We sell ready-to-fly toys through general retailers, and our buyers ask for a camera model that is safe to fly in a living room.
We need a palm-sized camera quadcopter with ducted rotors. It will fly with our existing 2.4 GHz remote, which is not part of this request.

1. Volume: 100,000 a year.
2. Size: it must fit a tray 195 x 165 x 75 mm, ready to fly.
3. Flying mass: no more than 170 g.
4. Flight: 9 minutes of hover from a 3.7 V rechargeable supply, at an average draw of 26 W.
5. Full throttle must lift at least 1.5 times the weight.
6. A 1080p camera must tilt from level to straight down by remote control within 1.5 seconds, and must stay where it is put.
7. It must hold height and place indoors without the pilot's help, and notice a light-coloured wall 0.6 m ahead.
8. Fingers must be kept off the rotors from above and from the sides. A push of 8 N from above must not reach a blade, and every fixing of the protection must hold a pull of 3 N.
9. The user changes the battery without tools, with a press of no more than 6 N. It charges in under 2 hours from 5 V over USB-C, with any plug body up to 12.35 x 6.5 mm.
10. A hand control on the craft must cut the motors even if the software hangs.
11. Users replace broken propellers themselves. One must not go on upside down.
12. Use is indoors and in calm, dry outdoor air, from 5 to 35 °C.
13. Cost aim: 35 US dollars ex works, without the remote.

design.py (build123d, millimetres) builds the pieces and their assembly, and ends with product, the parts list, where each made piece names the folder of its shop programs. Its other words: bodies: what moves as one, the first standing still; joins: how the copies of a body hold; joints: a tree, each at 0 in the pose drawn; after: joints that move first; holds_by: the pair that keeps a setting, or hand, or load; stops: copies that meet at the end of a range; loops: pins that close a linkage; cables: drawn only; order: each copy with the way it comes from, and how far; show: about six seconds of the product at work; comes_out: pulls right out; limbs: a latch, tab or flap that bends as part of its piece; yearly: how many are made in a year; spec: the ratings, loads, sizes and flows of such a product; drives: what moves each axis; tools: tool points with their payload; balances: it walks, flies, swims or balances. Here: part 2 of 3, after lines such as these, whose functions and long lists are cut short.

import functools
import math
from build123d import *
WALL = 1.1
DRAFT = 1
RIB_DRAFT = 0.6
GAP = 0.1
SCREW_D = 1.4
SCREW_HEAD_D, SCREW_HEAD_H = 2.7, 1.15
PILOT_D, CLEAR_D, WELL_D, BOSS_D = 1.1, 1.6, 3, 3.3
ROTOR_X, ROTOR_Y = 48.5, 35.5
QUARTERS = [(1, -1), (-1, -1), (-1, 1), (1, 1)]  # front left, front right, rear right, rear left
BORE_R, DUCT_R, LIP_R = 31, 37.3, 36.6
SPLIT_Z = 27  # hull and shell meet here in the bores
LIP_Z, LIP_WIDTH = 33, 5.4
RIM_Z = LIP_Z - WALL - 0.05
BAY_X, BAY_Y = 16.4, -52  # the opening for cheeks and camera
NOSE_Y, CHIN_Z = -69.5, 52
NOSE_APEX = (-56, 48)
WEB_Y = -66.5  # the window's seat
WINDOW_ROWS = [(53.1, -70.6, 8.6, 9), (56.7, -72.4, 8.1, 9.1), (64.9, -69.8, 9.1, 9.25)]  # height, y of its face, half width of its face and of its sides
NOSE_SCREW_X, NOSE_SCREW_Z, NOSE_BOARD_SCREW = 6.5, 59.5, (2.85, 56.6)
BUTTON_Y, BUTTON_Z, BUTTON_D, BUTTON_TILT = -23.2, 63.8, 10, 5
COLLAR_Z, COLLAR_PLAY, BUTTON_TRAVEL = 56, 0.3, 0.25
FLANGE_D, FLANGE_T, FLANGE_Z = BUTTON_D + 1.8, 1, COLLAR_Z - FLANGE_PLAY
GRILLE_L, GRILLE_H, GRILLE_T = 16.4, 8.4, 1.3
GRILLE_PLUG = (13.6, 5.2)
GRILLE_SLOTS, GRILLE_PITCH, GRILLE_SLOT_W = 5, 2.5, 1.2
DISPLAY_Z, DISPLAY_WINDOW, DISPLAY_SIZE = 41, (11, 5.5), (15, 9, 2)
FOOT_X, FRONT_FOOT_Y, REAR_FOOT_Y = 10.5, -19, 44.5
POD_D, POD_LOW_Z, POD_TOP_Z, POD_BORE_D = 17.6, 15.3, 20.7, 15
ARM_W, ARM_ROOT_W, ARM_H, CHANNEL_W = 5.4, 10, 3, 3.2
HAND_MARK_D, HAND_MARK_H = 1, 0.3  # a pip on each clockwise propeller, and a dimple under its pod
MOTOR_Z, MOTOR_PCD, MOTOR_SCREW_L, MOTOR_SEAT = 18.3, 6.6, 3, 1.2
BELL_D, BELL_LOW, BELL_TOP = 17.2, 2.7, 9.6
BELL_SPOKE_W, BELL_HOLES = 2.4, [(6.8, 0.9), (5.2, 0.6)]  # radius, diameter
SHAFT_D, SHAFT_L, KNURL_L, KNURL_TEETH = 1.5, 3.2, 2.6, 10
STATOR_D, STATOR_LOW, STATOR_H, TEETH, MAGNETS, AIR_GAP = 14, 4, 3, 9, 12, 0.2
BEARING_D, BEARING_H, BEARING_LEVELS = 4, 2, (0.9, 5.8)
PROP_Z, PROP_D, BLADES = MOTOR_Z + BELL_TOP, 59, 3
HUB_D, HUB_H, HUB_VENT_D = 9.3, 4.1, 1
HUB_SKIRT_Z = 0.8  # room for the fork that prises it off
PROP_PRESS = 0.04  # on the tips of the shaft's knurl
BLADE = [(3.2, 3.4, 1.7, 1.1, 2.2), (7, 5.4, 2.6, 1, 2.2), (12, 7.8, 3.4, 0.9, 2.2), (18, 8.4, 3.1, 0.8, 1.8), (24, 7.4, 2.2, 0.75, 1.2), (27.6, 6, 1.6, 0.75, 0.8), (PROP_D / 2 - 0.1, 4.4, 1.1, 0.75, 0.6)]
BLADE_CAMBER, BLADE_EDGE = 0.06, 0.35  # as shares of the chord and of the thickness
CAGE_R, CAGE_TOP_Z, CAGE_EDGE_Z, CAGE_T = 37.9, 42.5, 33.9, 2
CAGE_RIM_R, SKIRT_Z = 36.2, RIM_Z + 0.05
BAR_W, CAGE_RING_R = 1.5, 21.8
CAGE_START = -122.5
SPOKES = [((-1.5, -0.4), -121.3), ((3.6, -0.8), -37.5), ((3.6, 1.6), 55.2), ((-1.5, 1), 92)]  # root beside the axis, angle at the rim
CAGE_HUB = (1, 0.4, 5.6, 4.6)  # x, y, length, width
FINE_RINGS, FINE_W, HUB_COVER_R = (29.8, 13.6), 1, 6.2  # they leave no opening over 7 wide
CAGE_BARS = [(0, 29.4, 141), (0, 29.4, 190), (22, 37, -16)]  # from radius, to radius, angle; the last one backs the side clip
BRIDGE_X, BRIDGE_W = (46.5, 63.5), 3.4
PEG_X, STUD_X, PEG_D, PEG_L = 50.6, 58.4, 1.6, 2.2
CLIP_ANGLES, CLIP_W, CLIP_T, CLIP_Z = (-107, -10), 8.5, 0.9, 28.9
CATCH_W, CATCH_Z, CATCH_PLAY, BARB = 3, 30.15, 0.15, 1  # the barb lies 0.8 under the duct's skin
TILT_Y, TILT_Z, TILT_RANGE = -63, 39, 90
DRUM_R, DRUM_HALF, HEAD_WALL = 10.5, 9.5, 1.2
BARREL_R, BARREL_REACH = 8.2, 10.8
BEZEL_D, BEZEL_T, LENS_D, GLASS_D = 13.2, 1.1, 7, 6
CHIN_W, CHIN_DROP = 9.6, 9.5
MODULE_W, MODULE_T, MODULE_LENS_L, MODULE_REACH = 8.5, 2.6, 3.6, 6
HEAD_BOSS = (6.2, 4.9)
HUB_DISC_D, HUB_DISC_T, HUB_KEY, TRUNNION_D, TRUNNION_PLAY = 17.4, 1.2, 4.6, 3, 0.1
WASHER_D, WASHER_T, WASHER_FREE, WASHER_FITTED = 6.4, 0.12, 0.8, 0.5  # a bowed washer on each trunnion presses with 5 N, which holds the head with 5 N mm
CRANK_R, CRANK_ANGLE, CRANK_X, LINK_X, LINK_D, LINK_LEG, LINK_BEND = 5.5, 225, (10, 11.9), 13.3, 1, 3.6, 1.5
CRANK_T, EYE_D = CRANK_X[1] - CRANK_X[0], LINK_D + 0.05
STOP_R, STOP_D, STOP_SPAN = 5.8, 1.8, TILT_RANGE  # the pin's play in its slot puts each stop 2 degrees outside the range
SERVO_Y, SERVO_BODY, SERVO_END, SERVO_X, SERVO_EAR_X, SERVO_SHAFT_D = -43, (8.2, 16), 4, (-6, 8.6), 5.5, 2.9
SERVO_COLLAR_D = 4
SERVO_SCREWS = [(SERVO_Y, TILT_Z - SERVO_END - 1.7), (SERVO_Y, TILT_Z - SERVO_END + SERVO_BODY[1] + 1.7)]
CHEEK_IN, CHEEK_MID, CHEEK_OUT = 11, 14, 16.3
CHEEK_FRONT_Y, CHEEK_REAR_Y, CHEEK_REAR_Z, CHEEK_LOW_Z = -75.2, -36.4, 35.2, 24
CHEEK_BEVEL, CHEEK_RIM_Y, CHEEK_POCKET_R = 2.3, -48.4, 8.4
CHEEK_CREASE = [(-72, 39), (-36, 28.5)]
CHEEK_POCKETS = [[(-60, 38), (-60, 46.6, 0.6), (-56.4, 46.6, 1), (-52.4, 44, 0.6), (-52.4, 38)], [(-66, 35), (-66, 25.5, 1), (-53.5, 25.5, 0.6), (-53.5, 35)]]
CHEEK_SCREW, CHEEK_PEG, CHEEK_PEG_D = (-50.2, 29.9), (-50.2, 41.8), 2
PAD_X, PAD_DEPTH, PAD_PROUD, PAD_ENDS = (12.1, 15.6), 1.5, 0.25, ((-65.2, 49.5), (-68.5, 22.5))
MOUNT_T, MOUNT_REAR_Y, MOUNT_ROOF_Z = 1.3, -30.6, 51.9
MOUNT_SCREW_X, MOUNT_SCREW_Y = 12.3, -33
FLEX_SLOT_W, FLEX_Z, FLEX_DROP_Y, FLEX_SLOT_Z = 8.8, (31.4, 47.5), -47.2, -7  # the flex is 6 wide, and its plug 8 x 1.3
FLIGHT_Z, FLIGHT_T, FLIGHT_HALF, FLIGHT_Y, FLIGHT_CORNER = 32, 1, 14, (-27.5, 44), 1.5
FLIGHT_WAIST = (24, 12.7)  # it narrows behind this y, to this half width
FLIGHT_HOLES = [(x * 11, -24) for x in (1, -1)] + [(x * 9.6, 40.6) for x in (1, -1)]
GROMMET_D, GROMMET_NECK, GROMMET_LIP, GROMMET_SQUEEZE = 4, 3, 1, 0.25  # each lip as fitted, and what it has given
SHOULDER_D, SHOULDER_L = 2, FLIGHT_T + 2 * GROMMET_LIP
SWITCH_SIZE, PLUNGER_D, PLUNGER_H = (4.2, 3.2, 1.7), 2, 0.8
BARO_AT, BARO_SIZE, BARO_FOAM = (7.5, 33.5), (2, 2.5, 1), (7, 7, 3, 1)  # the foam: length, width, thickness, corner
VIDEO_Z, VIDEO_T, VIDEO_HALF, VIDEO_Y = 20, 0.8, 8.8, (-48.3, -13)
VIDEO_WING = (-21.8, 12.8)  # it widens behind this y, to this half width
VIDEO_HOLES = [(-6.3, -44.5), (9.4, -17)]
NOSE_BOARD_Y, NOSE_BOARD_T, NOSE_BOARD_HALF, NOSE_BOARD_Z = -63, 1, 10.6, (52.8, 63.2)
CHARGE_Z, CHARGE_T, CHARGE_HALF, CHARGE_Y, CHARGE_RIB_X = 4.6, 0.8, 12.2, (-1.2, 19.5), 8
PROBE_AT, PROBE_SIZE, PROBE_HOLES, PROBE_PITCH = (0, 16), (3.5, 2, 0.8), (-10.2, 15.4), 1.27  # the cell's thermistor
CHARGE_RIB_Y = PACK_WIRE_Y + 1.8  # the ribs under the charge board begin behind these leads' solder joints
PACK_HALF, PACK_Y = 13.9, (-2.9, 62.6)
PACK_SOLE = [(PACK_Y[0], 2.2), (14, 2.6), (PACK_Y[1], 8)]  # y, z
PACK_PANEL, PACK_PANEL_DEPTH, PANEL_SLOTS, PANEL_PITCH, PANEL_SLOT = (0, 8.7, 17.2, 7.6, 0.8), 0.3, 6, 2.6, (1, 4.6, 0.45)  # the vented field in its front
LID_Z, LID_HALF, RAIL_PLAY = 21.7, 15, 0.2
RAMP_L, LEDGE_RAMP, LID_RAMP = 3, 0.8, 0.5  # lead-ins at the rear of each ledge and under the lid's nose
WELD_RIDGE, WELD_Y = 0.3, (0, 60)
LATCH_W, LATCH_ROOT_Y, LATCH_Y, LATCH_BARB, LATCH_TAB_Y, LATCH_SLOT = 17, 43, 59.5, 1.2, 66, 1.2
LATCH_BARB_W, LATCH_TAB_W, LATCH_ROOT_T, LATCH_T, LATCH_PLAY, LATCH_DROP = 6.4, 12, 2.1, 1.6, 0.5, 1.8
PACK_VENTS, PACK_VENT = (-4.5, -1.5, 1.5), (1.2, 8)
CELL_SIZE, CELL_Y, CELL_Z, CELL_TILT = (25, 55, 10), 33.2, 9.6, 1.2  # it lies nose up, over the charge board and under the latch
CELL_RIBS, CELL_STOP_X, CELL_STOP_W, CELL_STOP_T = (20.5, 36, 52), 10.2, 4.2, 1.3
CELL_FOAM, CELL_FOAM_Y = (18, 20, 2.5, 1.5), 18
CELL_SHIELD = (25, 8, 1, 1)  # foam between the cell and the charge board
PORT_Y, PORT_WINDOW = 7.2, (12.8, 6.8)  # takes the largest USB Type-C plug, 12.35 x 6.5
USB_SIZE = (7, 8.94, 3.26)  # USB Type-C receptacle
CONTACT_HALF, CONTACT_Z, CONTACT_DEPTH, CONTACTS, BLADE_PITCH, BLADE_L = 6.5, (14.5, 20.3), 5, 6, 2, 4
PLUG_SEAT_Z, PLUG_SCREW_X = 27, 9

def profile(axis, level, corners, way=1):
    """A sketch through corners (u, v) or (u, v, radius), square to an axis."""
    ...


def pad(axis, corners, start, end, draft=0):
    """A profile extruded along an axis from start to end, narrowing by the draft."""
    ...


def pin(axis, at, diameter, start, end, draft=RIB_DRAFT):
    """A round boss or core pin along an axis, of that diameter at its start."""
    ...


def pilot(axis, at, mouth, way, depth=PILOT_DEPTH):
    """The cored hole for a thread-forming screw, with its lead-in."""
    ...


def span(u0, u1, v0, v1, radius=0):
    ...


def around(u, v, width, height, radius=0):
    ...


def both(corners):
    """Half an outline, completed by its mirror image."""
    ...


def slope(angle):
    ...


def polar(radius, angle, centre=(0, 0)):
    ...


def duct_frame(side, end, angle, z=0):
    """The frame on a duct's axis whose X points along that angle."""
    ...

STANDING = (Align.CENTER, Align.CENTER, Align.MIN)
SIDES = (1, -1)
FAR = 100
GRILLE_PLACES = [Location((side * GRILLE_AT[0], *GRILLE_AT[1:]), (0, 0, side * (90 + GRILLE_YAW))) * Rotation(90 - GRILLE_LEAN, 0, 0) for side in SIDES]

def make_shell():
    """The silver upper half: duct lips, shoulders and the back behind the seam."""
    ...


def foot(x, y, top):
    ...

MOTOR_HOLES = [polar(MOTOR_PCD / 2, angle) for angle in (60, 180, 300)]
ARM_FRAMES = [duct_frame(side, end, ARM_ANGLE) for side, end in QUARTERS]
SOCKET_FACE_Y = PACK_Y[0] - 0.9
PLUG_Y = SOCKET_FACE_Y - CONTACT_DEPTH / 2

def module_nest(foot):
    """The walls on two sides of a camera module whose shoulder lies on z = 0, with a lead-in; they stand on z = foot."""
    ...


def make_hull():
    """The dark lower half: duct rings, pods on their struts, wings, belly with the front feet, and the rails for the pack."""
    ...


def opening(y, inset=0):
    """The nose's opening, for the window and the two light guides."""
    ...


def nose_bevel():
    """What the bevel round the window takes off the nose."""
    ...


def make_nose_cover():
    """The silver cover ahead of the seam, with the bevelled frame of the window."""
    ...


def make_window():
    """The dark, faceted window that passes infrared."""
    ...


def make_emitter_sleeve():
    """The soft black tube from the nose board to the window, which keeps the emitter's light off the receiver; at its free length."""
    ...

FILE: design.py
def make_left_light_guide():
    with BuildPart() as part:
        extrude(opening(WEB_Y, 0.05), amount=4)
        add(pad("y", [(WINDOW_ROWS[0][3] + 0.05, WINDOW_ROWS[0][0] - 1), (WINDOW_ROWS[-1][3] + 0.08, WINDOW_ROWS[-1][0]), (20, 70), (20, 50)], -FAR, 0), mode=Mode.INTERSECT)
        add(nose_bevel().moved(Location((0, -0.15, 0))), mode=Mode.SUBTRACT)
        add(pad("y", span(0, 20, 50, 70), NOSE_Y - 0.1, -FAR), mode=Mode.SUBTRACT)
    return part.part


def make_right_light_guide():
    with BuildPart() as part:
        mirror(make_left_light_guide(), about=Plane.YZ)
    return part.part


def cheek_outline(inset=0, bevel=0):
    """A cheek in y and z. The bevel draws in its top and front."""
    front, top, low = CHEEK_FRONT_Y + inset + bevel, NOSE_APEX[1] - inset - bevel, CHEEK_LOW_Z + inset + bevel / 3
    rear, step, sill = CHEEK_REAR_Y - inset, BAY_Y - 0.2 - inset, SPLIT_Z + GAP + inset
    return [(rear, sill), (rear, CHEEK_REAR_Z - inset - bevel / 4), (NOSE_APEX[0] - inset / 3, top), (front, top, 7 - inset - bevel),
            (front, 34.6 + inset / 3, 15 - inset - bevel), (front + 7.8 - inset * 0.45 - bevel / 2, low, 8 - inset - bevel), (step, low), (step, sill)]


def pad_zone():
    """The rebate in a cheek's front, as a solid along X."""
    (top_y, top_z), (low_y, low_z) = PAD_ENDS
    with BuildPart() as part:
        add(pad("x", [(top_y, top_z), (top_y - 3, 44), (top_y - 1, 29), (low_y, low_z), (-FAR, low_z), (-FAR, top_z)], PAD_X[0], CHEEK_OUT + 1))
        add(pad("x", cheek_outline(PAD_DEPTH), PAD_X[0], CHEEK_OUT + 1, RIB_DRAFT), mode=Mode.SUBTRACT)
    return part.part


HUB_X = DRUM_HALF + GAP
THRUST_X = HUB_X + HUB_DISC_T + WASHER_FITTED


def make_left_cheek():
    """Carries one trunnion of the camera head, and hides the link."""
    axis = (TILT_Y, TILT_Z)
    (y0, z0), (y1, z1) = CHEEK_CREASE
    along = Vector(0, y1 - y0, z1 - z0).normalized()
    facet = Plane((CHEEK_OUT, y0, z0), x_dir=along, z_dir=Vector(1, 0, 0).rotate(Axis((0, 0, 0), along), 4.5))
    with BuildPart() as part:
        loft([profile("x", CHEEK_IN, cheek_outline()), profile("x", CHEEK_MID + 0.3, cheek_outline(0.04)), profile("x", CHEEK_OUT, cheek_outline(0.08, CHEEK_BEVEL))], ruled=True)
        split(bisect_by=facet, keep=Keep.BOTTOM)
        add(pad_zone(), mode=Mode.SUBTRACT)
        # Room for hub, crank and link
        add(pad("x", span(CHEEK_RIM_Y, 0, 0, FAR), CHEEK_IN - 1, CHEEK_MID), mode=Mode.SUBTRACT)
        add(pad("x", span(TILT_Y, 0, TILT_Z - CRANK_R - 1.3, TILT_Z + 0.3), CHEEK_IN - 1, CHEEK_MID), mode=Mode.SUBTRACT)
        add(pin("x", axis, 2 * CHEEK_POCKET_R - 1.4, CHEEK_IN - 1, CHEEK_MID, DRAFT), mode=Mode.SUBTRACT)
        add([pad("x", corners, CHEEK_IN - 1, CHEEK_MID, DRAFT) for corners in CHEEK_POCKETS], mode=Mode.SUBTRACT)
        # Bearing, stop pin on its rib, peg and screw well
        add(pad("x", span(TILT_Y - STOP_D / 2 - 0.15, TILT_Y + STOP_D / 2 + 0.15, TILT_Z, TILT_Z + CHEEK_POCKET_R), CHEEK_MID, THRUST_X + GAP, DRAFT))
        add(pin("x", axis, WASHER_D, CHEEK_MID, THRUST_X))
        add([pin("x", axis, TRUNNION_D, CHEEK_IN - 1, CHEEK_MID, 0), pin("x", axis, TRUNNION_D + 0.6, THRUST_X, THRUST_X + 0.4, 45)], mode=Mode.SUBTRACT)
        add(pin("x", (TILT_Y, TILT_Z + STOP_R), STOP_D + 0.06, CHEEK_MID, DRUM_HALF + 0.4))
        add(pin("x", CHEEK_PEG, CHEEK_PEG_D, CHEEK_IN, CHEEK_IN - 2.2, 2))
        add([pin("x", CHEEK_SCREW, WELL_D, CHEEK_OUT + 1, CHEEK_IN + 1.9), pin("x", CHEEK_SCREW, CLEAR_D, CHEEK_OUT, CHEEK_IN - 1, 0)], mode=Mode.SUBTRACT)
    return part.part


def make_right_cheek():
    with BuildPart() as part:
        mirror(make_left_cheek(), about=Plane.YZ)
    return part.part


def make_left_pad():
    """The black bumper on a cheek's front."""
    with BuildPart() as part:
        loft([profile("x", PAD_X[0], cheek_outline(-PAD_PROUD)), profile("x", CHEEK_MID + 0.2, cheek_outline(0.1 - PAD_PROUD)), profile("x", PAD_X[1], cheek_outline(0.6))], ruled=True)
        add(pad_zone(), mode=Mode.INTERSECT)
    return part.part


def make_right_pad():
    with BuildPart() as part:
        mirror(make_left_pad(), about=Plane.YZ)
    return part.part


def cage_top(radius):
    return CAGE_TOP_Z - (CAGE_TOP_Z - CAGE_EDGE_Z) * (radius / CAGE_R) ** 2


def barb_window():
    """The slot in the rim through which the mould reaches a barb."""
    return pad("z", span(DUCT_R - BARB - 0.15, DUCT_R + 0.1, -CATCH_W / 2 - 0.2, CATCH_W / 2 + 0.2), CATCH_Z, CAGE_TOP_Z)


def make_cage():
    """Two domed fields and the bridge between them; the origin lies under the bridge, on the line of the rotors."""
    skirt, clip_r = LIP_R + GAP, DUCT_R + 0.05
    with BuildPart() as dome:
        with BuildSketch(Plane.XZ) as section:
            with BuildLine():
                ThreePointArc(*[(r, cage_top(r)) for r in (1, CAGE_RING_R, CAGE_R)])
                Polyline((CAGE_R, CAGE_EDGE_Z), (CAGE_R, SKIRT_Z), (skirt, SKIRT_Z), (skirt, LIP_Z), (CAGE_RIM_R, LIP_Z))
                ThreePointArc((CAGE_RIM_R, LIP_Z), *[(r, cage_top(r) - CAGE_T) for r in (CAGE_RING_R, 1)])
                Polyline((1, cage_top(1) - CAGE_T), (0, cage_top(1) - CAGE_T), (0, cage_top(1)), (1, cage_top(1)))
            make_face()
            fillet(section.vertices().sort_by_distance((CAGE_R, CAGE_EDGE_Z, 0))[0], 1.1)
        revolve(axis=Axis.Z)
    with BuildPart() as field:
        with BuildSketch() as plan:
            Circle(CAGE_R + 1)
            Circle(CAGE_RIM_R, mode=Mode.SUBTRACT)
            Polygon((0, 0), *[polar(FAR, angle) for angle in (CAGE_START, -60, 0, 75)], align=None, mode=Mode.INTERSECT)
            with BuildSketch():
                Circle(CAGE_RING_R + BAR_W / 2)
                Circle(CAGE_RING_R - BAR_W / 2, mode=Mode.SUBTRACT)
            for root, angle in SPOKES:
                SlotCenterPoint((Vector(root) + Vector(polar(CAGE_R - 0.8, angle))) / 2, root, BAR_W)
            with Locations(CAGE_HUB[:2]):
                Rectangle(*CAGE_HUB[2:])
            add(profile("z", 0, span(BRIDGE_X[0] - ROTOR_X + 0.8, BRIDGE_X[1] - ROTOR_X, ROTOR_Y - BRIDGE_W / 2, ROTOR_Y + 3)))
            fillet([v for v in plan.vertices() if abs(math.hypot(v.X, v.Y) - CAGE_RING_R) < BAR_W and abs(v.Y) > 1], 1.3)
            fillet([v for v in plan.vertices() if math.hypot(v.X, v.Y) < 6 and abs(abs(v.Y - CAGE_HUB[1]) - CAGE_HUB[3] / 2) < 0.01], 2.2)
            fillet([v for v in plan.vertices() if abs(math.hypot(v.X, v.Y) - CAGE_RIM_R) < 0.01 and -120.5 < math.degrees(math.atan2(v.Y, v.X)) < 58 and abs(v.Y) > 1], 1)
            with Locations(*[Location(polar(CAGE_RIM_R, angle), angle) for angle in CLIP_ANGLES]):
                Ellipse(1, CLIP_W / 2)
            # Finer rings, a cover over the propeller's hub and more bars keep a fingertip out
            for radius in FINE_RINGS:
                with BuildSketch():
                    Circle(radius + FINE_W / 2)
                    Circle(radius - FINE_W / 2, mode=Mode.SUBTRACT)
            Circle(HUB_COVER_R)
            for start, end, angle in CAGE_BARS:
                SlotCenterPoint(Vector(polar((start + end) / 2, angle)), polar(start, angle), BAR_W)
        extrude(amount=FAR)
        add(dome.part, mode=Mode.INTERSECT)
        # Clips that catch under the duct's rim
        with BuildPart(mode=Mode.PRIVATE) as clip:
            revolve(profile("y", 0, [(clip_r, CLIP_Z), (clip_r + CLIP_T - 0.2, CLIP_Z), (clip_r + CLIP_T, LIP_Z), (clip_r + 0.4, LIP_Z + 0.8), (clip_r, LIP_Z + 0.8)]).rotate(Axis.Z, -15), Axis.Z, 30)
            add(pad("x", both([(CLIP_W / 2, LIP_Z + 1), (CLIP_W / 2, RIM_Z - 0.6), (CLIP_W / 2 - 1.5, CLIP_Z - 0.01, 1.6)]), 0, FAR), mode=Mode.INTERSECT)
            add(pad("y", [(clip_r + 0.2, CATCH_Z), (clip_r - BARB, CATCH_Z), (clip_r - BARB, CATCH_Z - 0.3), (clip_r - 0.1, CLIP_Z + 0.1), (clip_r + 0.2, CLIP_Z + 0.1)], -CATCH_W / 2, CATCH_W / 2))
        with Locations(*[Rotation(0, 0, angle) for angle in CLIP_ANGLES]):
            add(clip.part)
            add(barb_window(), mode=Mode.SUBTRACT)
        split(bisect_by=Plane.XZ.offset(-ROTOR_Y), keep=Keep.TOP)
    with BuildPart() as part:
        with Locations((0, -ROTOR_Y)):
            add(field.part)
        mirror(about=Plane.XZ)
        peg = (PEG_X - ROTOR_X, 0)
        add([pin("z", (x - ROTOR_X, 0), PEG_D + 1, LIP_Z + 1.1, LIP_Z, 10) for x in (PEG_X, STUD_X)])
        add([pin("z", peg, PEG_D, LIP_Z + 0.5, LIP_Z - PEG_L + 0.3, 0), pin("z", peg, PEG_D, LIP_Z - PEG_L + 0.3, LIP_Z - PEG_L, 35)])
    return part.part


def drum_half(way, inset=0):
    """One half of the camera's drum about the tilt axis: the front for way -1, the back for 1."""
    half, lean = DRUM_HALF - inset, DRUM_R * slope(DRAFT)
    with BuildPart() as part:
        Cylinder(DRUM_R - inset, 2 * half + 1, rotation=(0, 90, 90))
        add(pad("z", both([(half, 0), (half - 2 * lean, way * 2 * DRUM_R)]), -20, 20), mode=Mode.INTERSECT)
        if inset < HEAD_WALL:
            fillet([edge for edge in part.edges() if edge.geom_type != GeomType.LINE], 1.1 - inset)
    return part.part


def head_spots(way):
    """The head's two screws lie on one diagonal, its two pegs on the other."""
    return [(side * HEAD_BOSS[0], side * way * HEAD_BOSS[1]) for side in SIDES]


def head_webs(end):
    """They tie the four bosses to the drum's ends."""
    return [pad("y", span(x, 2 * x, z - 1.6, z + 1.6), end, 0, RIB_DRAFT) for x, z in head_spots(1) + head_spots(-1)]


def make_head_front():
    """The front of the drum with the lens barrel; its origin is on the tilt axis."""
    face = -BARREL_REACH
    with BuildPart() as bosses:
        add([pin("y", at, BOSS_D + 0.2, face, 0) for at in head_spots(1) + head_spots(-1)] + head_webs(face))
        add(drum_half(-1, HEAD_WALL / 2), mode=Mode.INTERSECT)
    with BuildPart() as part:
        add(pin("y", (0, 0), 2 * BARREL_R + 0.2, -3, face, DRAFT))
        chamfer(part.faces().sort_by(Axis.Y)[0].edges(), 0.6)
        with BuildPart():
            add(pin("y", (0, 0), 2 * CHIN_DROP + 0.2, -3, face + 0.5, DRAFT))
            add(pad("y", span(-CHIN_W / 2, CHIN_W / 2, -12, -5), -3, face, DRAFT), mode=Mode.INTERSECT)
        add(drum_half(-1))
        add([drum_half(-1, HEAD_WALL) & pad("y", around(0, 0, 30, 30), 0, face + 2 * BEZEL_T), pin("y", (0, 0), 2 * (BARREL_R - HEAD_WALL), -1, face + 2 * BEZEL_T, DRAFT)], mode=Mode.SUBTRACT)
        # Seats for module and bezel, bosses, and the square sockets of the hubs
        add([bosses.part, pin("y", (0, 0), LENS_D + 2.3, face + 2, -MODULE_REACH), Location((0, -MODULE_REACH, 0), (-90, 0, 0)) * module_nest(face + 2 + MODULE_REACH)])
        add([pin("y", (0, 0), LENS_D + 0.2, -MODULE_REACH + 1, face - 1), pin("y", (0, 0), BEZEL_D + 0.1, face - 1, face + BEZEL_T)], mode=Mode.SUBTRACT)
        add([hole for at in head_spots(1) for hole in pilot("y", at, 0, -1)] + [pin("y", at, 1.5, 0, -2.4, 0) for at in head_spots(-1)], mode=Mode.SUBTRACT)
        add([pad("x", around(0, 0, HUB_KEY, HUB_KEY), side * 7, side * 12) for side in SIDES], mode=Mode.SUBTRACT)
    return part.part


def make_head_back():
    """The back of the drum, with the screw wells and the slot for the flex."""
    with BuildPart() as bosses:
        add([pin("y", at, WELL_D + 2.2, DRUM_R, 0) for at in head_spots(1)] + [pin("y", at, BOSS_D + 0.2, DRUM_R, 0) for at in head_spots(-1)] + head_webs(DRUM_R))
        add(drum_half(1, HEAD_WALL / 2), mode=Mode.INTERSECT)
    with BuildPart() as part:
        add(drum_half(1))
        add(drum_half(1, HEAD_WALL), mode=Mode.SUBTRACT)
        add(bosses.part)
        add([pin("y", at, 1.42, 0, -1.9, 2) for at in head_spots(-1)])
        add([pin("y", at, WELL_D + 0.2, DRUM_R, WALL) for at in head_spots(1)] + [pin("y", at, CLEAR_D, 2, -1, 0) for at in head_spots(1)], mode=Mode.SUBTRACT)
        add(pad("y", around(0, FLEX_SLOT_Z, FLEX_SLOT_W, 1.7, 0.5), 0, DRUM_R, RIB_DRAFT), mode=Mode.SUBTRACT)
        add([pad("x", around(0, 0, HUB_KEY, HUB_KEY), side * 7, side * 12) for side in SIDES], mode=Mode.SUBTRACT)
    return part.part


def make_bezel():
    """The ring round the lens; it lies on z = 0 and looks up."""
    with BuildPart() as part:
        add(pin("z", (0, 0), BEZEL_D, 0, BEZEL_T + 0.1, 2))
        chamfer(part.edges().sort_by(Axis.Z)[-1], 0.2)
        add([pin("z", (0, 0), GLASS_D + GAP, -1, 2, 0), pin("z", (0, 0), LENS_D + 0.7, BEZEL_T + 0.1, 0.6, 30)], mode=Mode.SUBTRACT)
    return part.part


def make_button():
    """The cap with its power sign, a flange with a key, and the stem down to the switch; z as in the craft."""
    top = Location((0, 0, BUTTON_Z), (-BUTTON_TILT, 0, 0))
    with BuildPart() as part:
        add(pin("z", (0, 0), BUTTON_D, FLANGE_Z, BUTTON_Z + 1))
        split(bisect_by=Plane(top), keep=Keep.BOTTOM)
        fillet(part.faces().sort_by(Axis.Z)[-1].edges(), 0.3)
        with BuildSketch(Plane(top)):
            with BuildLine():
                CenterArc((0, 0), 2.7, -60, 300)
            trace(line_width=0.7)
            with Locations((0, -1.5)):
                SlotOverall(3.6, 0.7, rotation=90)
        extrude(amount=-0.25, mode=Mode.SUBTRACT)
        # Flange, key and the ribbed stem
        low, tip = FLANGE_Z - FLANGE_T, FLIGHT_Z + FLIGHT_T + SWITCH_SIZE[2] + PLUNGER_H
        add([pin("z", (0, 0), FLANGE_D, FLANGE_Z, low), pad("z", around(0, BUTTON_D / 2, 1.2, 1.6), FLANGE_Z, COLLAR_Z + 1.2)])
        add(pin("z", (0, 0), BUTTON_D - 2 * WALL, low, BUTTON_Z - 1.7, DRAFT), mode=Mode.SUBTRACT)
        add(pin("z", (0, 0), 3.4, BUTTON_Z - 1.5, tip))
        with BuildPart(mode=Mode.PRIVATE) as rib:
            loft([profile("z", z, around(0, 0, *size)) for z, size in ((BUTTON_Z - 1.5, (8.6, 1.45)), (low, (8.4, 1.25)), (tip + 1, (2.4, 0.85)))], ruled=True)
        with PolarLocations(0, 2, 0, 180):
            add(rib.part)
    return part.part


def make_grille():
    """The ribbed air grille in each flank; it lies on z = 0, with its plug below."""
    with BuildPart() as part:
        add(pad("z", around(0, -0.2, GRILLE_L, GRILLE_H, 1.6), 0, GRILLE_T, 14))
        add(pad("z", around(0, 0, *GRILLE_PLUG, 0.8), 0, -WALL, 9))
        with GridLocations(GRILLE_PITCH, 0, GRILLE_SLOTS, 1):
            add(pad("z", span(-GRILLE_SLOT_W / 2, GRILLE_SLOT_W / 2, -GRILLE_H, 2.6, 0.5), GRILLE_T, GRILLE_T - 0.4), mode=Mode.SUBTRACT)
            add(pad("z", around(0, 0, GRILLE_SLOT_W - 0.2, GRILLE_PLUG[1] - 2, 0.45), GRILLE_T, -WALL), mode=Mode.SUBTRACT)
    return part.part


def blade_line(hand, radius, chord, rise, height, lift=0, more=0):
    """A curve across a blade on its camber line; lift gives its faces, which close toward thin edges, and more runs it on past both edges."""
    steps = [-0.5 - more / chord, -0.4, -0.2, 0, 0.2, 0.4, 0.5 + more / chord]
    points = [Vector(radius, hand * t * chord, height + t * rise + BLADE_CAMBER * chord * (0.6 - 4 * t * t) + lift * (1 - (1 - BLADE_EDGE) * (2 * t) ** 6)) for t in steps]
    return Edge.make_spline(points, parameters=[0, 1, 3, 5, 7, 9, 10])

def propeller(hand):
    """Three blades on a cored hub, whose blind bore takes the shaft one way up only; hand 1 lifts when it turns anticlockwise, seen from above."""
    sections = []
    for radius, chord, rise, thick, height in BLADE:
        upper, lower = (blade_line(hand, radius, chord, rise, height, way * thick / 2) for way in SIDES)
        sections.append(Face(Wire([upper, Edge.make_line(upper @ 1, lower @ 1), lower, Edge.make_line(lower @ 0, upper @ 0)])))
    with BuildPart() as blade:
        loft(sections)
    with BuildPart() as part:
        add(pin("z", (0, 0), HUB_D, HUB_SKIRT_Z, HUB_H, RIB_DRAFT))
        fillet(part.faces().sort_by(Axis.Z)[-1].edges(), 0.4)
        with PolarLocations(0, BLADES):
            add(blade.part)
        add([pin("z", (0, 0), HUB_D - 1.8, HUB_H, HUB_H - 0.3, 50), pin("z", (0, 0), HUB_D - 2.2, 0, HUB_H - 1.3, DRAFT)], mode=Mode.SUBTRACT)
        add(pin("z", (0, 0), 3.7, HUB_H, 0))
        add([pin("z", (0, 0), SHAFT_D - PROP_PRESS, 0, SHAFT_L + 0.2, 0), pin("z", (0, 0), HUB_VENT_D, 0, HUB_H, 0), pin("z", (0, 0), SHAFT_D + 0.5, 0, 0.3, 45)], mode=Mode.SUBTRACT)
        if hand < 0:
            add(pin("z", (HUB_D / 2 - 2, 0), HAND_MARK_D, HUB_H - HAND_MARK_H, HUB_H, 20))
    return part.part


def make_anticlockwise_propeller():
    return propeller(1)


def make_clockwise_propeller():
    return propeller(-1)


def tray_body(inset=0):
    (y0, z0), (y1, z1), (y2, z2) = PACK_SOLE
    with BuildPart() as part:
        add(pad("z", span(inset - PACK_HALF, PACK_HALF - inset, y0 + inset, y2 - inset, 2 - inset), LID_Z + inset, 0, RIB_DRAFT))
        add(pad("x", [(y0 - 1, z0 + inset), (y1, z1 + inset, 40), (y2 + 1, z2 + inset), (y2 + 1, -1), (y0 - 1, -1)], -20, 20), mode=Mode.SUBTRACT)
        if not inset:
            fillet([edge for edge in part.edges() if edge.bounding_box().max.Z < z2 + 1], 1.2)
    return part.part


CHARGE_TOP, LID_TOP = CHARGE_Z + CHARGE_T, LID_Z + WALL
PORT_Z, LATCH_Z = CHARGE_TOP + USB_SIZE[2] / 2, LID_TOP - LATCH_T
CELL_PLACE, CELL_FRONT = Location((0, CELL_Y, CELL_Z), (-CELL_TILT, 0, 0)), CELL_Y - CELL_SIZE[1] / 2


def port_window():
    return pad("x", around(PORT_Y, PORT_Z, *PORT_WINDOW, 1.2), PACK_HALF + 1, PACK_HALF - 1.7, DRAFT)


def front_panel():
    """The sunk field in the pack's front, with its air slots."""
    face = PACK_Y[0] + (LID_Z - PACK_PANEL[1]) * slope(RIB_DRAFT)
    with BuildPart() as part:
        add(pad("y", around(*PACK_PANEL), face - 1, face + PACK_PANEL_DEPTH, 5))
        with GridLocations(PANEL_PITCH, 0, PANEL_SLOTS, 1):
            add(pad("y", around(*PACK_PANEL[:2], *PANEL_SLOT), face, face + WALL + 0.4))
    return part.part


def make_tray():
    """The pack's lower half, with the rear feet and the charging port."""
    with BuildPart() as part:
        add(tray_body())
        add([foot(side * FOOT_X, REAR_FOOT_Y, 7) for side in SIDES])
        add(tray_body(WALL), mode=Mode.SUBTRACT)
        add(pad("z", around(0, PACK_Y[0] + 1.1, PACK_PANEL[2] + 1.2, 1.1), PACK_SOLE[0][1] + 1, CONTACT_Z[0] - 1, RIB_DRAFT))  # backs the sunk field
        add([port_window(), front_panel()], mode=Mode.SUBTRACT)
        # Notches for socket and latch, vents under the charger, ribs under the cell and a nest for the board
        add([pad("z", around(x, PORT_Y + 2, *PACK_VENT, 0.5), CHARGE_Z, 1, RIB_DRAFT) for x in PACK_VENTS], mode=Mode.SUBTRACT)
        add(pad("y", both([(CONTACT_HALF + 0.05, CONTACT_Z[0]), (CONTACT_HALF + 0.2, LID_Z + 1)]), PACK_Y[0] - 1, PACK_Y[0] + 2), mode=Mode.SUBTRACT)
        add(pad("y", span(-LATCH_W / 2 - 0.5, LATCH_W / 2 + 0.5, LATCH_Z - LATCH_DROP, FAR), PACK_Y[1] - 2, PACK_Y[1] + 1), mode=Mode.SUBTRACT)
        with BuildPart():
            add([pad("z", span(side * CHARGE_RIB_X - 0.6, side * CHARGE_RIB_X + 0.6, CHARGE_RIB_Y, CELL_RIBS[0]), 2, CHARGE_TOP, RIB_DRAFT) for side in SIDES])
            add([pad("z", around(0, y, 2 * PACK_HALF, 1.5), 2, CELL_Z + 1, RIB_DRAFT) for y in CELL_RIBS])
            add([pad("z", span(-20, 20, CHARGE_Y[0] - GAP, CHARGE_Y[1] + GAP), CHARGE_Z, CELL_Z), CELL_PLACE * pad("z", around(0, 0, FAR, FAR), 0, 5)], mode=Mode.SUBTRACT)
            add(tray_body(WALL / 2), mode=Mode.INTERSECT)
    return part.part


def cell_stop(side):
    """A post of T section under the lid: it stops the cell against the tray's front wall, and holds down the charge board and its socket."""
    face = CELL_FRONT - GAP
    half = [(CELL_STOP_T / 2, PACK_Y[0]), (CELL_STOP_T / 2, face - CELL_STOP_T), (CELL_STOP_W / 2, face - CELL_STOP_T), (CELL_STOP_W / 2, face)]
    with BuildPart() as part:
        add(pad("z", [(side * CELL_STOP_X + x, y) for x, y in both(half)], LID_Z, CHARGE_TOP + GAP, RIB_DRAFT))
        if side > 0:
            add(pad("x", around(PORT_Y, PORT_Z, USB_SIZE[1] + 0.8, USB_SIZE[2] + 2 * GAP), 0, PACK_HALF), mode=Mode.SUBTRACT)
    return part.part


def make_lid():
    """The pack's top, whose edges ride on the hull's ledges, with the latch."""
    front, root = PACK_Y[0], LID_TOP - LATCH_ROOT_T
    with BuildPart() as part:
        add(pad("z", span(-LID_HALF, LID_HALF, *PACK_Y, 2), LID_Z, LID_TOP))
        add([pad("x", [(front, LID_Z), (front, LID_Z + LID_RAMP), (front + RAMP_L + 1, LID_Z)], side * PACK_HALF, side * (LID_HALF + 1)) for side in SIDES], mode=Mode.SUBTRACT)
        # The posts and the thick root of the latch reach into the tray, and locate the lid
        with BuildPart():
            add([cell_stop(side) for side in SIDES])
            add(pad("x", [(LATCH_ROOT_Y - 14, LID_Z), (LATCH_ROOT_Y - 6, root), (LATCH_ROOT_Y + 3, root), (LATCH_Y, LATCH_Z), (PACK_Y[1], LATCH_Z), (PACK_Y[1], LID_Z)], -PACK_HALF, PACK_HALF))
            add(tray_body(WALL + GAP), mode=Mode.INTERSECT)
        # Ridges that melt into the tray's rim
        add([pad("y", [(x - WELD_RIDGE, LID_Z), (x, LID_Z - WELD_RIDGE), (x + WELD_RIDGE, LID_Z)], *WELD_Y) for x in (PACK_HALF - WALL / 2, WALL / 2 - PACK_HALF)])
        # Latch: 4.5 N on its tab draws the barb, which lies 0.9 deep in the hull's floor
        add([pad("z", span(side * LATCH_W / 2, side * (LATCH_W / 2 + LATCH_SLOT), LATCH_ROOT_Y, FAR, 0.5), root - 1, LID_TOP + 1) for side in SIDES], mode=Mode.SUBTRACT)
        add(pad("x", [(LATCH_Y - 3.4, LID_TOP), (LATCH_Y - 0.6, LID_TOP + LATCH_BARB), (LATCH_Y, LID_TOP + LATCH_BARB), (LATCH_Y, LID_TOP)], -LATCH_BARB_W / 2, LATCH_BARB_W / 2))
        add(pad("z", span(-LATCH_TAB_W / 2, LATCH_TAB_W / 2, PACK_Y[1] - 3, LATCH_TAB_Y + 1, 1), LATCH_Z, LID_TOP))
        add([pad("z", around(0, y, LATCH_TAB_W - 1.4, 1), LID_TOP, LID_TOP + 0.5, 20) for y in (LATCH_TAB_Y - 1.6, LATCH_TAB_Y)])
    return part.part


NOSE_HOLES = [(NOSE_SCREW_X, NOSE_SCREW_Z), (-NOSE_SCREW_X, NOSE_SCREW_Z), NOSE_BOARD_SCREW]  # the cover's two screws, and the board's own


def mount_front_holes():
    """Pilots for the nose's screws, a core that thins the bar between them, and the slot for the camera's flex."""
    pilots = [hole for at in NOSE_HOLES for hole in pilot("y", at, NOSE_BOARD_Y - 0.1, 1, 3.6)]
    core = pin("y", (1, NOSE_SCREW_Z - 0.4), CLEAR_D, NOSE_BOARD_Y - 0.1, NOSE_BOARD_Y + 3.3)
    return [*pilots, core, pad("y", span(-FLEX_SLOT_W / 2, FLEX_SLOT_W / 2, *FLEX_Z, 0.8), BAY_Y - 1, BAY_Y + MOUNT_T + 2.8, DRAFT)]


def mount_floor_holes():
    """Holes for the mount's screws, and the slot through which the flex drops into the belly."""
    through = (SPLIT_Z - 1, SPLIT_Z + MOUNT_T + 0.1)
    return [*(pin("z", (side * MOUNT_SCREW_X, MOUNT_SCREW_Y), CLEAR_D, *through, 0) for side in SIDES), pad("z", around(0, FLEX_DROP_Y, FLEX_SLOT_W, 2, 0.5), *through)]


def make_mount():
    """Roof and back wall of the camera bay, and the floor behind it; it carries cheeks, servo and nose board."""
    floor, wall, roof = SPLIT_Z + MOUNT_T, BAY_Y + MOUNT_T, MOUNT_ROOF_Z - MOUNT_T
    servo_rear, servo_low = SERVO_Y + SERVO_BODY[0] / 2 + 0.15, TILT_Z - SERVO_END - 0.15
    servo_top = servo_low + SERVO_BODY[1] + 0.3
    with BuildPart() as part:
        add(pad("x", [(MOUNT_REAR_Y, SPLIT_Z), (MOUNT_REAR_Y, floor), (wall, floor), (wall, MOUNT_ROOF_Z), (WEB_Y + 1.6, MOUNT_ROOF_Z),
                      (WEB_Y + 1.6, roof), (BAY_Y, roof), (BAY_Y, SPLIT_Z)], 0, MOUNT_SCREW_X + 2, RIB_DRAFT))
        add(pad("z", span(CHEEK_IN, FAR, -FAR, CHEEK_REAR_Y + 0.8), 0, FAR), mode=Mode.SUBTRACT)
        add([pin("x", at, d, 0, CHEEK_IN) for at, d in ((CHEEK_SCREW, BOSS_D + 0.2), (CHEEK_PEG, CHEEK_PEG_D + 2.2))])
        # The shelf on which the nose board stands
        add(pad("x", span(NOSE_BOARD_Y - NOSE_BOARD_T - 0.1, NOSE_BOARD_Y + 0.1, roof + 0.6, NOSE_BOARD_Z[0] - GAP), 0, NOSE_SCREW_X, RIB_DRAFT))
        add(pad("x", span(NOSE_BOARD_Y - 0.06, NOSE_BOARD_Y + 4.4, NOSE_SCREW_Z - 1.5, NOSE_SCREW_Z + 1.5), 0, NOSE_SCREW_X + 1.7, RIB_DRAFT))
        # The web round the servo, and the fin under the nose board's bar
        add(pad("x", [(SERVO_Y - 2.5, floor - 0.5), (servo_rear + 2.6, floor - 0.5), (servo_rear + 2.6, servo_top + 4), (NOSE_BOARD_Y + 4.4, NOSE_SCREW_Z + 1), (NOSE_BOARD_Y + 2, NOSE_SCREW_Z + 1),
                      (NOSE_BOARD_Y + 2, roof + 0.6), (wall - 0.3, roof + 0.6), (wall - 0.3, servo_top), (servo_rear, servo_top), (servo_rear, servo_low), (SERVO_Y - 2.5, servo_low)], 0, MOUNT_T / 2))
        add([*pilot("x", CHEEK_SCREW, CHEEK_IN, -1), pin("x", CHEEK_PEG, CHEEK_PEG_D + 0.2, CHEEK_IN, CHEEK_IN - 2.8, 0)], mode=Mode.SUBTRACT)
        mirror(about=Plane.YZ)
        add([pin("x", at, BOSS_D - 0.3, 0, SERVO_EAR_X) for at in SERVO_SCREWS])
        boss = span(NOSE_BOARD_Y - 0.06, NOSE_BOARD_Y + 4.4, NOSE_BOARD_SCREW[1] - 1.6, NOSE_SCREW_Z)
        add([pad("x", boss, 0, end, RIB_DRAFT) for end in (NOSE_BOARD_SCREW[0] + 1.6, -1)])
        add([hole for at in SERVO_SCREWS for hole in pilot("x", at, SERVO_EAR_X, -1)], mode=Mode.SUBTRACT)
        add(mount_front_holes() + mount_floor_holes(), mode=Mode.SUBTRACT)
    return part.part


def make_hub():
    """An end disc of the head, with square key, trunnion, eye for the link and slot for the stop pin."""
    with BuildPart() as part:
        with BuildSketch():
            Circle(HUB_DISC_D / 2)
            SlotArc(Edge.make_circle(STOP_R, start_angle=180 - STOP_SPAN / 2, end_angle=180 + STOP_SPAN / 2), STOP_D + 0.4, mode=Mode.SUBTRACT)
        extrude(amount=HUB_DISC_T)
        with BuildSketch():
            Rectangle(HUB_KEY, HUB_KEY, rotation=45)
        extrude(amount=-2)
        add(pin("z", (0, 0), TRUNNION_D - TRUNNION_PLAY, HUB_DISC_T, CHEEK_MID - HUB_X - 0.3, 0))
        chamfer(part.edges().sort_by(Axis.Z)[-1], 0.3)
        add(pin("z", (CRANK_R, 0), LINK_D + 2, HUB_DISC_T, CRANK_X[1] - HUB_X, DRAFT))
        add([pin("z", (CRANK_R, 0), EYE_D, 0, 3, 0), pin("z", (0, 0), HUB_KEY - 2.2, -2, 0.2, DRAFT)], mode=Mode.SUBTRACT)
    return part.part


def flatted_shaft(diameter):
    with BuildSketch() as sketch:
        Circle(diameter / 2)
        with Locations((-diameter / 2 - 0.7, 0)):
            Rectangle(2, diameter, mode=Mode.SUBTRACT)
    return sketch.sketch


def make_crank():
    """The arm on the servo's shaft."""
    with BuildPart() as part:
        with BuildSketch():
            with BuildLine():
                CenterArc((0, 0), SERVO_SHAFT_D / 2 + 1.2, 78, 204)
                CenterArc((CRANK_R, 0), LINK_D / 2 + 1, -78, 156)
                for way in SIDES:
                    Line(polar(SERVO_SHAFT_D / 2 + 1.2, way * 78), polar(LINK_D / 2 + 1, way * 78, (CRANK_R, 0)))
            make_face()
            add(flatted_shaft(SERVO_SHAFT_D - 0.06), mode=Mode.SUBTRACT)
            with Locations((CRANK_R, 0)):
                Circle(EYE_D / 2, mode=Mode.SUBTRACT)
        extrude(amount=CRANK_T)
    return part.part


LINK_L = SERVO_Y - TILT_Y


def make_link():
    """The wire between crank and hub; its legs point along -X."""
    with BuildPart() as part:
        with BuildLine() as path:
            FilletPolyline((-LINK_LEG, 0), (0, 0), (0, LINK_L), (-LINK_LEG, LINK_L), radius=LINK_BEND)
        with BuildSketch(Plane.YZ.offset(-LINK_LEG)):
            Circle(LINK_D / 2)
        sweep(path=path.line)
    return part.part


def bare_board(outline, thickness, holes=(), hole_d=CLEAR_D):
    with BuildPart() as part:
        with BuildSketch():
            add(profile("z", 0, outline))
            if holes:
                with Locations(*holes):
                    Circle(hole_d / 2, mode=Mode.SUBTRACT)
        extrude(amount=thickness)
    return part.part


def make_flight_board():
    """Processor, sensors, radio and the four motor bridges."""
    outline = both([(FLIGHT_HALF, FLIGHT_Y[0], FLIGHT_CORNER), (FLIGHT_HALF, FLIGHT_WAIST[0]), (FLIGHT_WAIST[1], FLIGHT_Y[1], FLIGHT_CORNER)])
    return bare_board(outline, FLIGHT_T, FLIGHT_HOLES, GROMMET_NECK)


def make_video_board():
    """Wi-Fi camera processor with sockets for both cameras."""
    y, half = VIDEO_WING
    return bare_board(both([(VIDEO_HALF, VIDEO_Y[0], 1), (VIDEO_HALF, y, 1), (half, y, 1), (half, VIDEO_Y[1], 1)]), VIDEO_T, VIDEO_HOLES)


def make_nose_board():
    """Two blue lamps and the infrared obstacle sensor; its Y is the craft's Z."""
    return bare_board(span(-NOSE_BOARD_HALF, NOSE_BOARD_HALF, *NOSE_BOARD_Z, 1), NOSE_BOARD_T, NOSE_HOLES)


def make_charge_board():
    """Charger and protection of the cell."""
    return bare_board(span(-CHARGE_HALF, CHARGE_HALF, *CHARGE_Y, 1), CHARGE_T)


def slab(length, width, height, radius=0.5):
    with BuildPart() as part:
        with BuildSketch():
            RectangleRounded(length, width, radius)
        extrude(amount=height)
    return part.part


def make_cell_foam():
    return slab(*CELL_FOAM)


def make_cell_shield():
    return slab(*CELL_SHIELD)


def make_barometer_foam():
    return slab(*BARO_FOAM)


# Bought parts. A motor stands on z = 0 with its leads toward +X
BASE_T, TUBE_D = 2.2, 5
YOKE_R = BELL_D / 2 - 0.55


def make_motor_base():
    with BuildPart() as part:
        Cylinder(POD_BORE_D / 2 - 0.1, BASE_T, align=STANDING)
        Cylinder(TUBE_D / 2, BEARING_LEVELS[1] + BEARING_H, align=STANDING)
        add([pin("z", (0, 0), BEARING_D, 0, BEARING_LEVELS[0] + BEARING_H, 0), pin("z", (0, 0), BEARING_D, BEARING_LEVELS[1], BELL_TOP, 0), pin("z", (0, 0), BEARING_D - 0.8, 0, BELL_TOP, 0)], mode=Mode.SUBTRACT)
        add([pin("z", at, SCREW_D, 0, BASE_T, 0) for at in MOTOR_HOLES] + [pad("z", span(4.6, 9, -CHANNEL_W / 2, CHANNEL_W / 2), 0, BASE_T)], mode=Mode.SUBTRACT)
    return part.part


def make_motor_stator():
    with BuildPart() as part:
        with BuildSketch(Plane.XY.offset(STATOR_LOW)):
            Circle(STATOR_D / 2)
            Circle(STATOR_D / 2 - 0.6, mode=Mode.SUBTRACT)
            with PolarLocations(STATOR_D / 2, TEETH, 180 / TEETH):
                Rectangle(2, 1, mode=Mode.SUBTRACT)
            with PolarLocations(4.8, TEETH):
                Rectangle(3.8, 1.2)
            Circle(3.3)
            Circle(TUBE_D / 2, mode=Mode.SUBTRACT)
        extrude(amount=STATOR_H)
    return part.part


def make_motor_winding():
    middle = STATOR_LOW + STATOR_H / 2
    with BuildPart() as coil:
        add(pad("x", around(0, middle, 2.5, STATOR_H + 1.6, 1), 3.7, 6.1))
        add(pad("x", around(0, middle, 1.2, STATOR_H), 3, 7), mode=Mode.SUBTRACT)
    with BuildPart() as part:
        with PolarLocations(0, TEETH):
            add(coil.part)
        with BuildSketch(Plane.XY.offset(STATOR_LOW - 1.1)):
            Circle(5)
            Circle(4.2, mode=Mode.SUBTRACT)
        extrude(amount=0.6)
    return part.part


def ring(outside, inside, low, high):
    with BuildPart() as part:
        with BuildSketch(Plane.XY.offset(low)):
            Circle(outside / 2)
            Circle(inside / 2, mode=Mode.SUBTRACT)
        extrude(amount=high - low)
    return part.part


def make_motor_bearing():
    return ring(BEARING_D, SHAFT_D, 0, BEARING_H)


def make_motor_clip():
    return ring(3, SHAFT_D - 0.4, BEARING_LEVELS[0] - 0.3, BEARING_LEVELS[0])


def make_motor_magnets():
    with BuildPart() as part:
        add(ring(2 * YOKE_R, STATOR_D + 2 * AIR_GAP, STATOR_LOW - 0.4, STATOR_LOW + STATOR_H + 0.4))
        with PolarLocations(YOKE_R - 0.75, MAGNETS):
            Box(1.2, 0.7, BELL_TOP, align=STANDING, mode=Mode.SUBTRACT)
    return part.part


def make_motor_bell():
    with BuildPart() as part:
        add(pin("z", (0, 0), BELL_D, BELL_LOW, BELL_TOP, 0))
        chamfer(part.edges().sort_by(Axis.Z)[-1], 0.4)
        add([pin("z", (0, 0), 2 * YOKE_R, 0, BELL_TOP - 1, 0)], mode=Mode.SUBTRACT)
        with BuildSketch(Plane.XY.offset(BELL_TOP)):
            Circle(6.9)
            Circle(4.3, mode=Mode.SUBTRACT)
            with PolarLocations(5.6, 4, 45):
                Rectangle(4, BELL_SPOKE_W, mode=Mode.SUBTRACT)
            for radius, diameter in BELL_HOLES:
                with PolarLocations(radius, 4, 45):
                    Circle(diameter / 2)
        extrude(amount=-1, mode=Mode.SUBTRACT)
        add([pin("z", (0, 0), 2.4, BEARING_LEVELS[1] + BEARING_H, BELL_TOP, 0), pin("z", (0, 0), SHAFT_D, 0.2, BELL_TOP + SHAFT_L, 0)])
        chamfer(part.edges().sort_by(Axis.Z)[-1], 0.2)
        add(make_motor_clip(), mode=Mode.SUBTRACT)
        # Straight knurl under the propeller
        with BuildSketch(Plane.XY.offset(BELL_TOP + SHAFT_L - 0.3)):
            with PolarLocations(SHAFT_D / 2, KNURL_TEETH):
                Rectangle(0.18, 0.18, rotation=45)
        extrude(amount=-KNURL_L, mode=Mode.SUBTRACT)
    return part.part


def make_servo_case():
    """A 2 g servo, as it sits in the craft."""
    width, length = SERVO_BODY
    middle = TILT_Z - SERVO_END + length / 2
    with BuildPart() as part:
        add(pad("x", around(SERVO_Y, middle, width, length, 0.6), *SERVO_X))
        add(pad("x", around(SERVO_Y, middle, width - 2, length + 6.6, 1), SERVO_EAR_X, SERVO_EAR_X + 1))
        add(pin("x", (SERVO_Y, TILT_Z), width - 0.6, SERVO_X[1], CRANK_X[0] - 0.2, 0))
        add([pin("x", at, CLEAR_D, 0, CHEEK_IN, 0) for at in SERVO_SCREWS] + [pin("x", (SERVO_Y, TILT_Z), SERVO_COLLAR_D + 0.1, SERVO_EAR_X, CHEEK_IN, 0)], mode=Mode.SUBTRACT)
    return part.part


def make_servo_shaft():
    with BuildPart() as part:
        extrude(flatted_shaft(SERVO_SHAFT_D), amount=CRANK_T)
        add(pin("z", (0, 0), SERVO_COLLAR_D, 0, SERVO_EAR_X - CRANK_X[0], 0))
        add(pin("z", (0, 0), SCREW_D, CRANK_T, CRANK_T - MOTOR_SCREW_L - 1, 0), mode=Mode.SUBTRACT)
    return part.part


def make_spring_washer():
    """A bowed washer at its free height, with its crown on z = 0."""
    half, bow = WASHER_D / 2, WASHER_FREE - WASHER_T
    with BuildPart() as part:
        with BuildSketch(Plane.XZ):
            with BuildLine():
                for z in (0, WASHER_T):
                    ThreePointArc((-half, z + bow), (0, z), (half, z + bow))
                for side in SIDES:
                    Line((side * half, bow), (side * half, WASHER_FREE))
            make_face()
        extrude(amount=WASHER_D, both=True)
        add(ring(WASHER_D - 0.1, TRUNNION_D + 0.1, -1, 2), mode=Mode.INTERSECT)
    return part.part


def make_camera():
    """A camera module that looks up from its shoulder at z = 0."""
    with BuildPart() as part:
        add(pad("z", around(0, 0, MODULE_W, MODULE_W, 0.5), 0, -MODULE_T))
        add(pin("z", (0, 0), LENS_D, 0, MODULE_LENS_L, 0))
        add(pin("z", (0, 0), 5, MODULE_LENS_L, MODULE_LENS_L - 0.9, 60), mode=Mode.SUBTRACT)
        with Locations((0, 0, MODULE_LENS_L - 2.1)):
            Sphere(1.7)
    return part.part


def make_lens_glass():
    return pin("z", (0, 0), GLASS_D, 0, 0.5, 0)


def make_display():
    with BuildPart() as part:
        add(pad("z", around(0, 0, *DISPLAY_SIZE[:2], 0.5), 0, -DISPLAY_SIZE[2]))
    return part.part


def make_switch_case():
    with BuildPart() as part:
        add(slab(*SWITCH_SIZE, 0.3))
        add(pin("z", (0, 0), PLUNGER_D + 0.1, SWITCH_SIZE[2], SWITCH_SIZE[2] - 0.6 - BUTTON_TRAVEL, 0), mode=Mode.SUBTRACT)
    return part.part


def make_switch_plunger():
    return pin("z", (0, 0), PLUNGER_D, SWITCH_SIZE[2] - 0.6, SWITCH_SIZE[2] + PLUNGER_H, 0)


def make_barometer():
    return slab(*BARO_SIZE, 0.1)


def make_thermistor():
    return slab(*PROBE_SIZE)


def make_grommet():
    with BuildPart() as part:
        free = GROMMET_LIP + GROMMET_SQUEEZE
        add([ring(GROMMET_D, SHOULDER_D, z, z + free) for z in (-free, FLIGHT_T)] + [ring(GROMMET_NECK, SHOULDER_D, 0, FLIGHT_T)])
    return part.part


def make_cell():
    with BuildPart() as part:
        add(pad("y", around(0, CELL_SIZE[2] / 2, CELL_SIZE[0], CELL_SIZE[2], 3), -CELL_SIZE[1] / 2, CELL_SIZE[1] / 2))
    return part.part


def make_usb_socket():
    """USB Type-C receptacle; its mouth is at x = 0."""
    length, width, height = USB_SIZE
    with BuildPart() as part:
        add(pad("x", around(0, height / 2, width, height, 1.5), 0, -length))
        add(pad("x", around(0, height / 2, 8.34, 2.56, 1.2), 0, -6.2), mode=Mode.SUBTRACT)
        add(pad("x", around(0, height / 2, 6.7, 0.7), -1.4, -6.5))
    return part.part


def blades(start, end, play=0):
    return [pad("y", around((k - (CONTACTS - 1) / 2) * BLADE_PITCH, sum(CONTACT_Z) / 2, 0.5 + play, 3.4 + 3 * play), start, end) for k in range(CONTACTS)]


def make_pack_plug():
    """Three blades for each pole on a flanged body, as it hangs in the hull."""
    with BuildPart() as part:
        add(pad("z", around(0, PLUG_Y, 2 * CONTACT_HALF, CONTACT_DEPTH, 0.4), CONTACT_Z[0], PLUG_SEAT_Z))
        add(pad("z", around(0, PLUG_Y, 2 * PLUG_SCREW_X + 4, CONTACT_DEPTH, 1.5), PLUG_SEAT_Z, PLUG_SEAT_Z + 1))
        add(blades(SOCKET_FACE_Y, SOCKET_FACE_Y + BLADE_L))
        add([pin("z", (side * PLUG_SCREW_X, PLUG_Y), CLEAR_D, PLUG_SEAT_Z, PLUG_SEAT_Z + 1, 0) for side in SIDES], mode=Mode.SUBTRACT)
    return part.part


def make_pack_socket():
    """Its two flanges straddle the tray's front wall."""
    with BuildPart() as part:
        add(pad("y", span(-CONTACT_HALF, CONTACT_HALF, CONTACT_Z[0], LID_Z), SOCKET_FACE_Y, SOCKET_FACE_Y + CONTACT_DEPTH))
        add([pad("y", span(-CONTACT_HALF - 1.2, CONTACT_HALF + 1.2, CONTACT_Z[0], LID_Z), y, y + 0.85) for y in (SOCKET_FACE_Y, PACK_Y[0] + WALL + 0.15)])
        add(blades(SOCKET_FACE_Y, SOCKET_FACE_Y + BLADE_L + 0.3, 0.1), mode=Mode.SUBTRACT)
    return part.part


def screw(length, point):
    """A pan head screw with a cross recess; its head bears on z = 0."""
    with BuildPart() as part:
        add(pin("z", (0, 0), SCREW_HEAD_D, 0, SCREW_HEAD_H, 0))
        fillet(part.edges().sort_by(Axis.Z)[-1], 0.5)
        add([pad("z", around(0, 0, *size), SCREW_HEAD_H, 0.5) for size in ((1.5, 0.35), (0.35, 1.5))], mode=Mode.SUBTRACT)
        add(pin("z", (0, 0), SCREW_D, 0, -length, 0))
        chamfer(part.edges().sort_by(Axis.Z)[0], point)
    return part.part


def make_short_screw():
    return screw(4, 0.3)


def make_long_screw():
    return screw(5, 0.3)


def make_nose_screw():
    return screw(6, 0.3)


def make_board_screw():
    """Its shoulder seats on the post, and so sets the grommet's squeeze."""
    with BuildPart() as part:
        add([screw(6, 0.3), pin("z", (0, 0), GROMMET_D, 0, 0.3, 0), pin("z", (0, 0), SHOULDER_D, 0, -SHOULDER_L, 0)])
    return part.part


def make_crank_screw():
    with BuildPart() as part:
        add([screw(MOTOR_SCREW_L, 0.15), pin("z", (0, 0), SERVO_SHAFT_D + 1.1, 0, 0.3, 0)])
    return part.part


def make_motor_screw():
    return screw(MOTOR_SCREW_L, 0.15)


def facing(point, way, x_dir=None):
    return Location(Plane(point, x_dir=x_dir, z_dir=way))


UP, DOWN, LEFT, RIGHT, AFT, AHEAD = (0, 0, 1), (0, 0, -1), (1, 0, 0), (-1, 0, 0), (0, 1, 0), (0, -1, 0)
CRANK_WAY = (0, *polar(1, CRANK_ANGLE))
HEAD_PIN, CRANK_PIN = [(LINK_X, *polar(CRANK_R, CRANK_ANGLE, (y, TILT_Z))) for y in (TILT_Y, SERVO_Y)]
HEAD = Location((0, TILT_Y, TILT_Z))
MOTORS = [frame * Location((0, 0, MOTOR_Z)) for frame in ARM_FRAMES]
PROPS = [duct_frame(side, end, 60, PROP_Z) for side, end in QUARTERS]
BEZEL_Y = TILT_Y - BARREL_REACH + BEZEL_T
FLIGHT_TOP = FLIGHT_Z + FLIGHT_T
USB_X = CHARGE_HALF + 0.2
PROBE_PLACE = CELL_PLACE * Location((PROBE_AT[0], PROBE_AT[1] - CELL_Y, -PROBE_SIZE[2]))

if __name__ == "__main__":
    cage, hub, grille, camera, grommet = make_cage(), make_hub(), make_grille(), make_camera(), make_grommet()
    clockwise, anticlockwise = make_clockwise_propeller(), make_anticlockwise_propeller()
    base, stator, winding, bearing = make_motor_base(), make_motor_stator(), make_motor_winding(), make_motor_bearing()
    bell, magnets, clip = make_motor_bell(), make_motor_magnets(), make_motor_clip()
    short_screw, long_screw, nose_screw = make_short_screw(), make_long_screw(), make_nose_screw()
    board_screw, motor_screw, washer = make_board_screw(), make_motor_screw(), make_spring_washer()
    assembly = Compound(children=[
        Location() * make_hull(),  # Hull-1
        Location() * make_shell(),  # Shell-1
        Location() * make_nose_cover(),  # Nose cover-1
        Location() * make_window(),  # Window-1
        Location() * make_emitter_sleeve(),  # Emitter sleeve-1
        Location() * make_left_light_guide(),  # Left light guide-1
        Location() * make_right_light_guide(),  # Right light guide-1
        Location() * make_left_cheek(),  # Left cheek-1
        Location() * make_right_cheek(),  # Right cheek-1
        Location() * make_left_pad(),  # Left pad-1
        Location() * make_right_pad(),  # Right pad-1
        *[place * grille for place in GRILLE_PLACES],  # Grille
        Location((0, BUTTON_Y, 0)) * make_button(),  # Button-1
        *[Location((side * ROTOR_X, 0, 0), (0, 0, 90 - 90 * side)) * cage for side in SIDES],  # Cage
        *[place * clockwise for place in PROPS[0::2]],  # Clockwise propeller
        *[place * anticlockwise for place in PROPS[1::2]],  # Anticlockwise propeller
        *[place * base for place in MOTORS],  # Motor base
        *[place * stator for place in MOTORS],  # Motor stator
        *[place * winding for place in MOTORS],  # Motor winding
        *[place * Location((0, 0, z)) * bearing for z in BEARING_LEVELS for place in MOTORS],  # Motor bearing
        *[place * bell for place in MOTORS],  # Motor bell
        *[place * magnets for place in MOTORS],  # Motor magnets
        *[place * clip for place in MOTORS],  # Motor clip
        *[place * facing((*at, -MOTOR_SEAT), DOWN) * motor_screw for place in MOTORS for at in MOTOR_HOLES],  # Motor screw
        Location() * make_mount(),  # Mount-1
        HEAD * make_head_front(),  # Head front-1
        HEAD * make_head_back(),  # Head back-1
        *[facing((side * HUB_X, TILT_Y, TILT_Z), (side, 0, 0), CRANK_WAY) * hub for side in SIDES],  # Hub
        *[facing((side * (THRUST_X - WASHER_FITTED), TILT_Y, TILT_Z), (side, 0, 0), UP) * washer for side in SIDES],  # Spring washer
        facing((0, BEZEL_Y, TILT_Z), AHEAD) * make_bezel(),  # Bezel-1
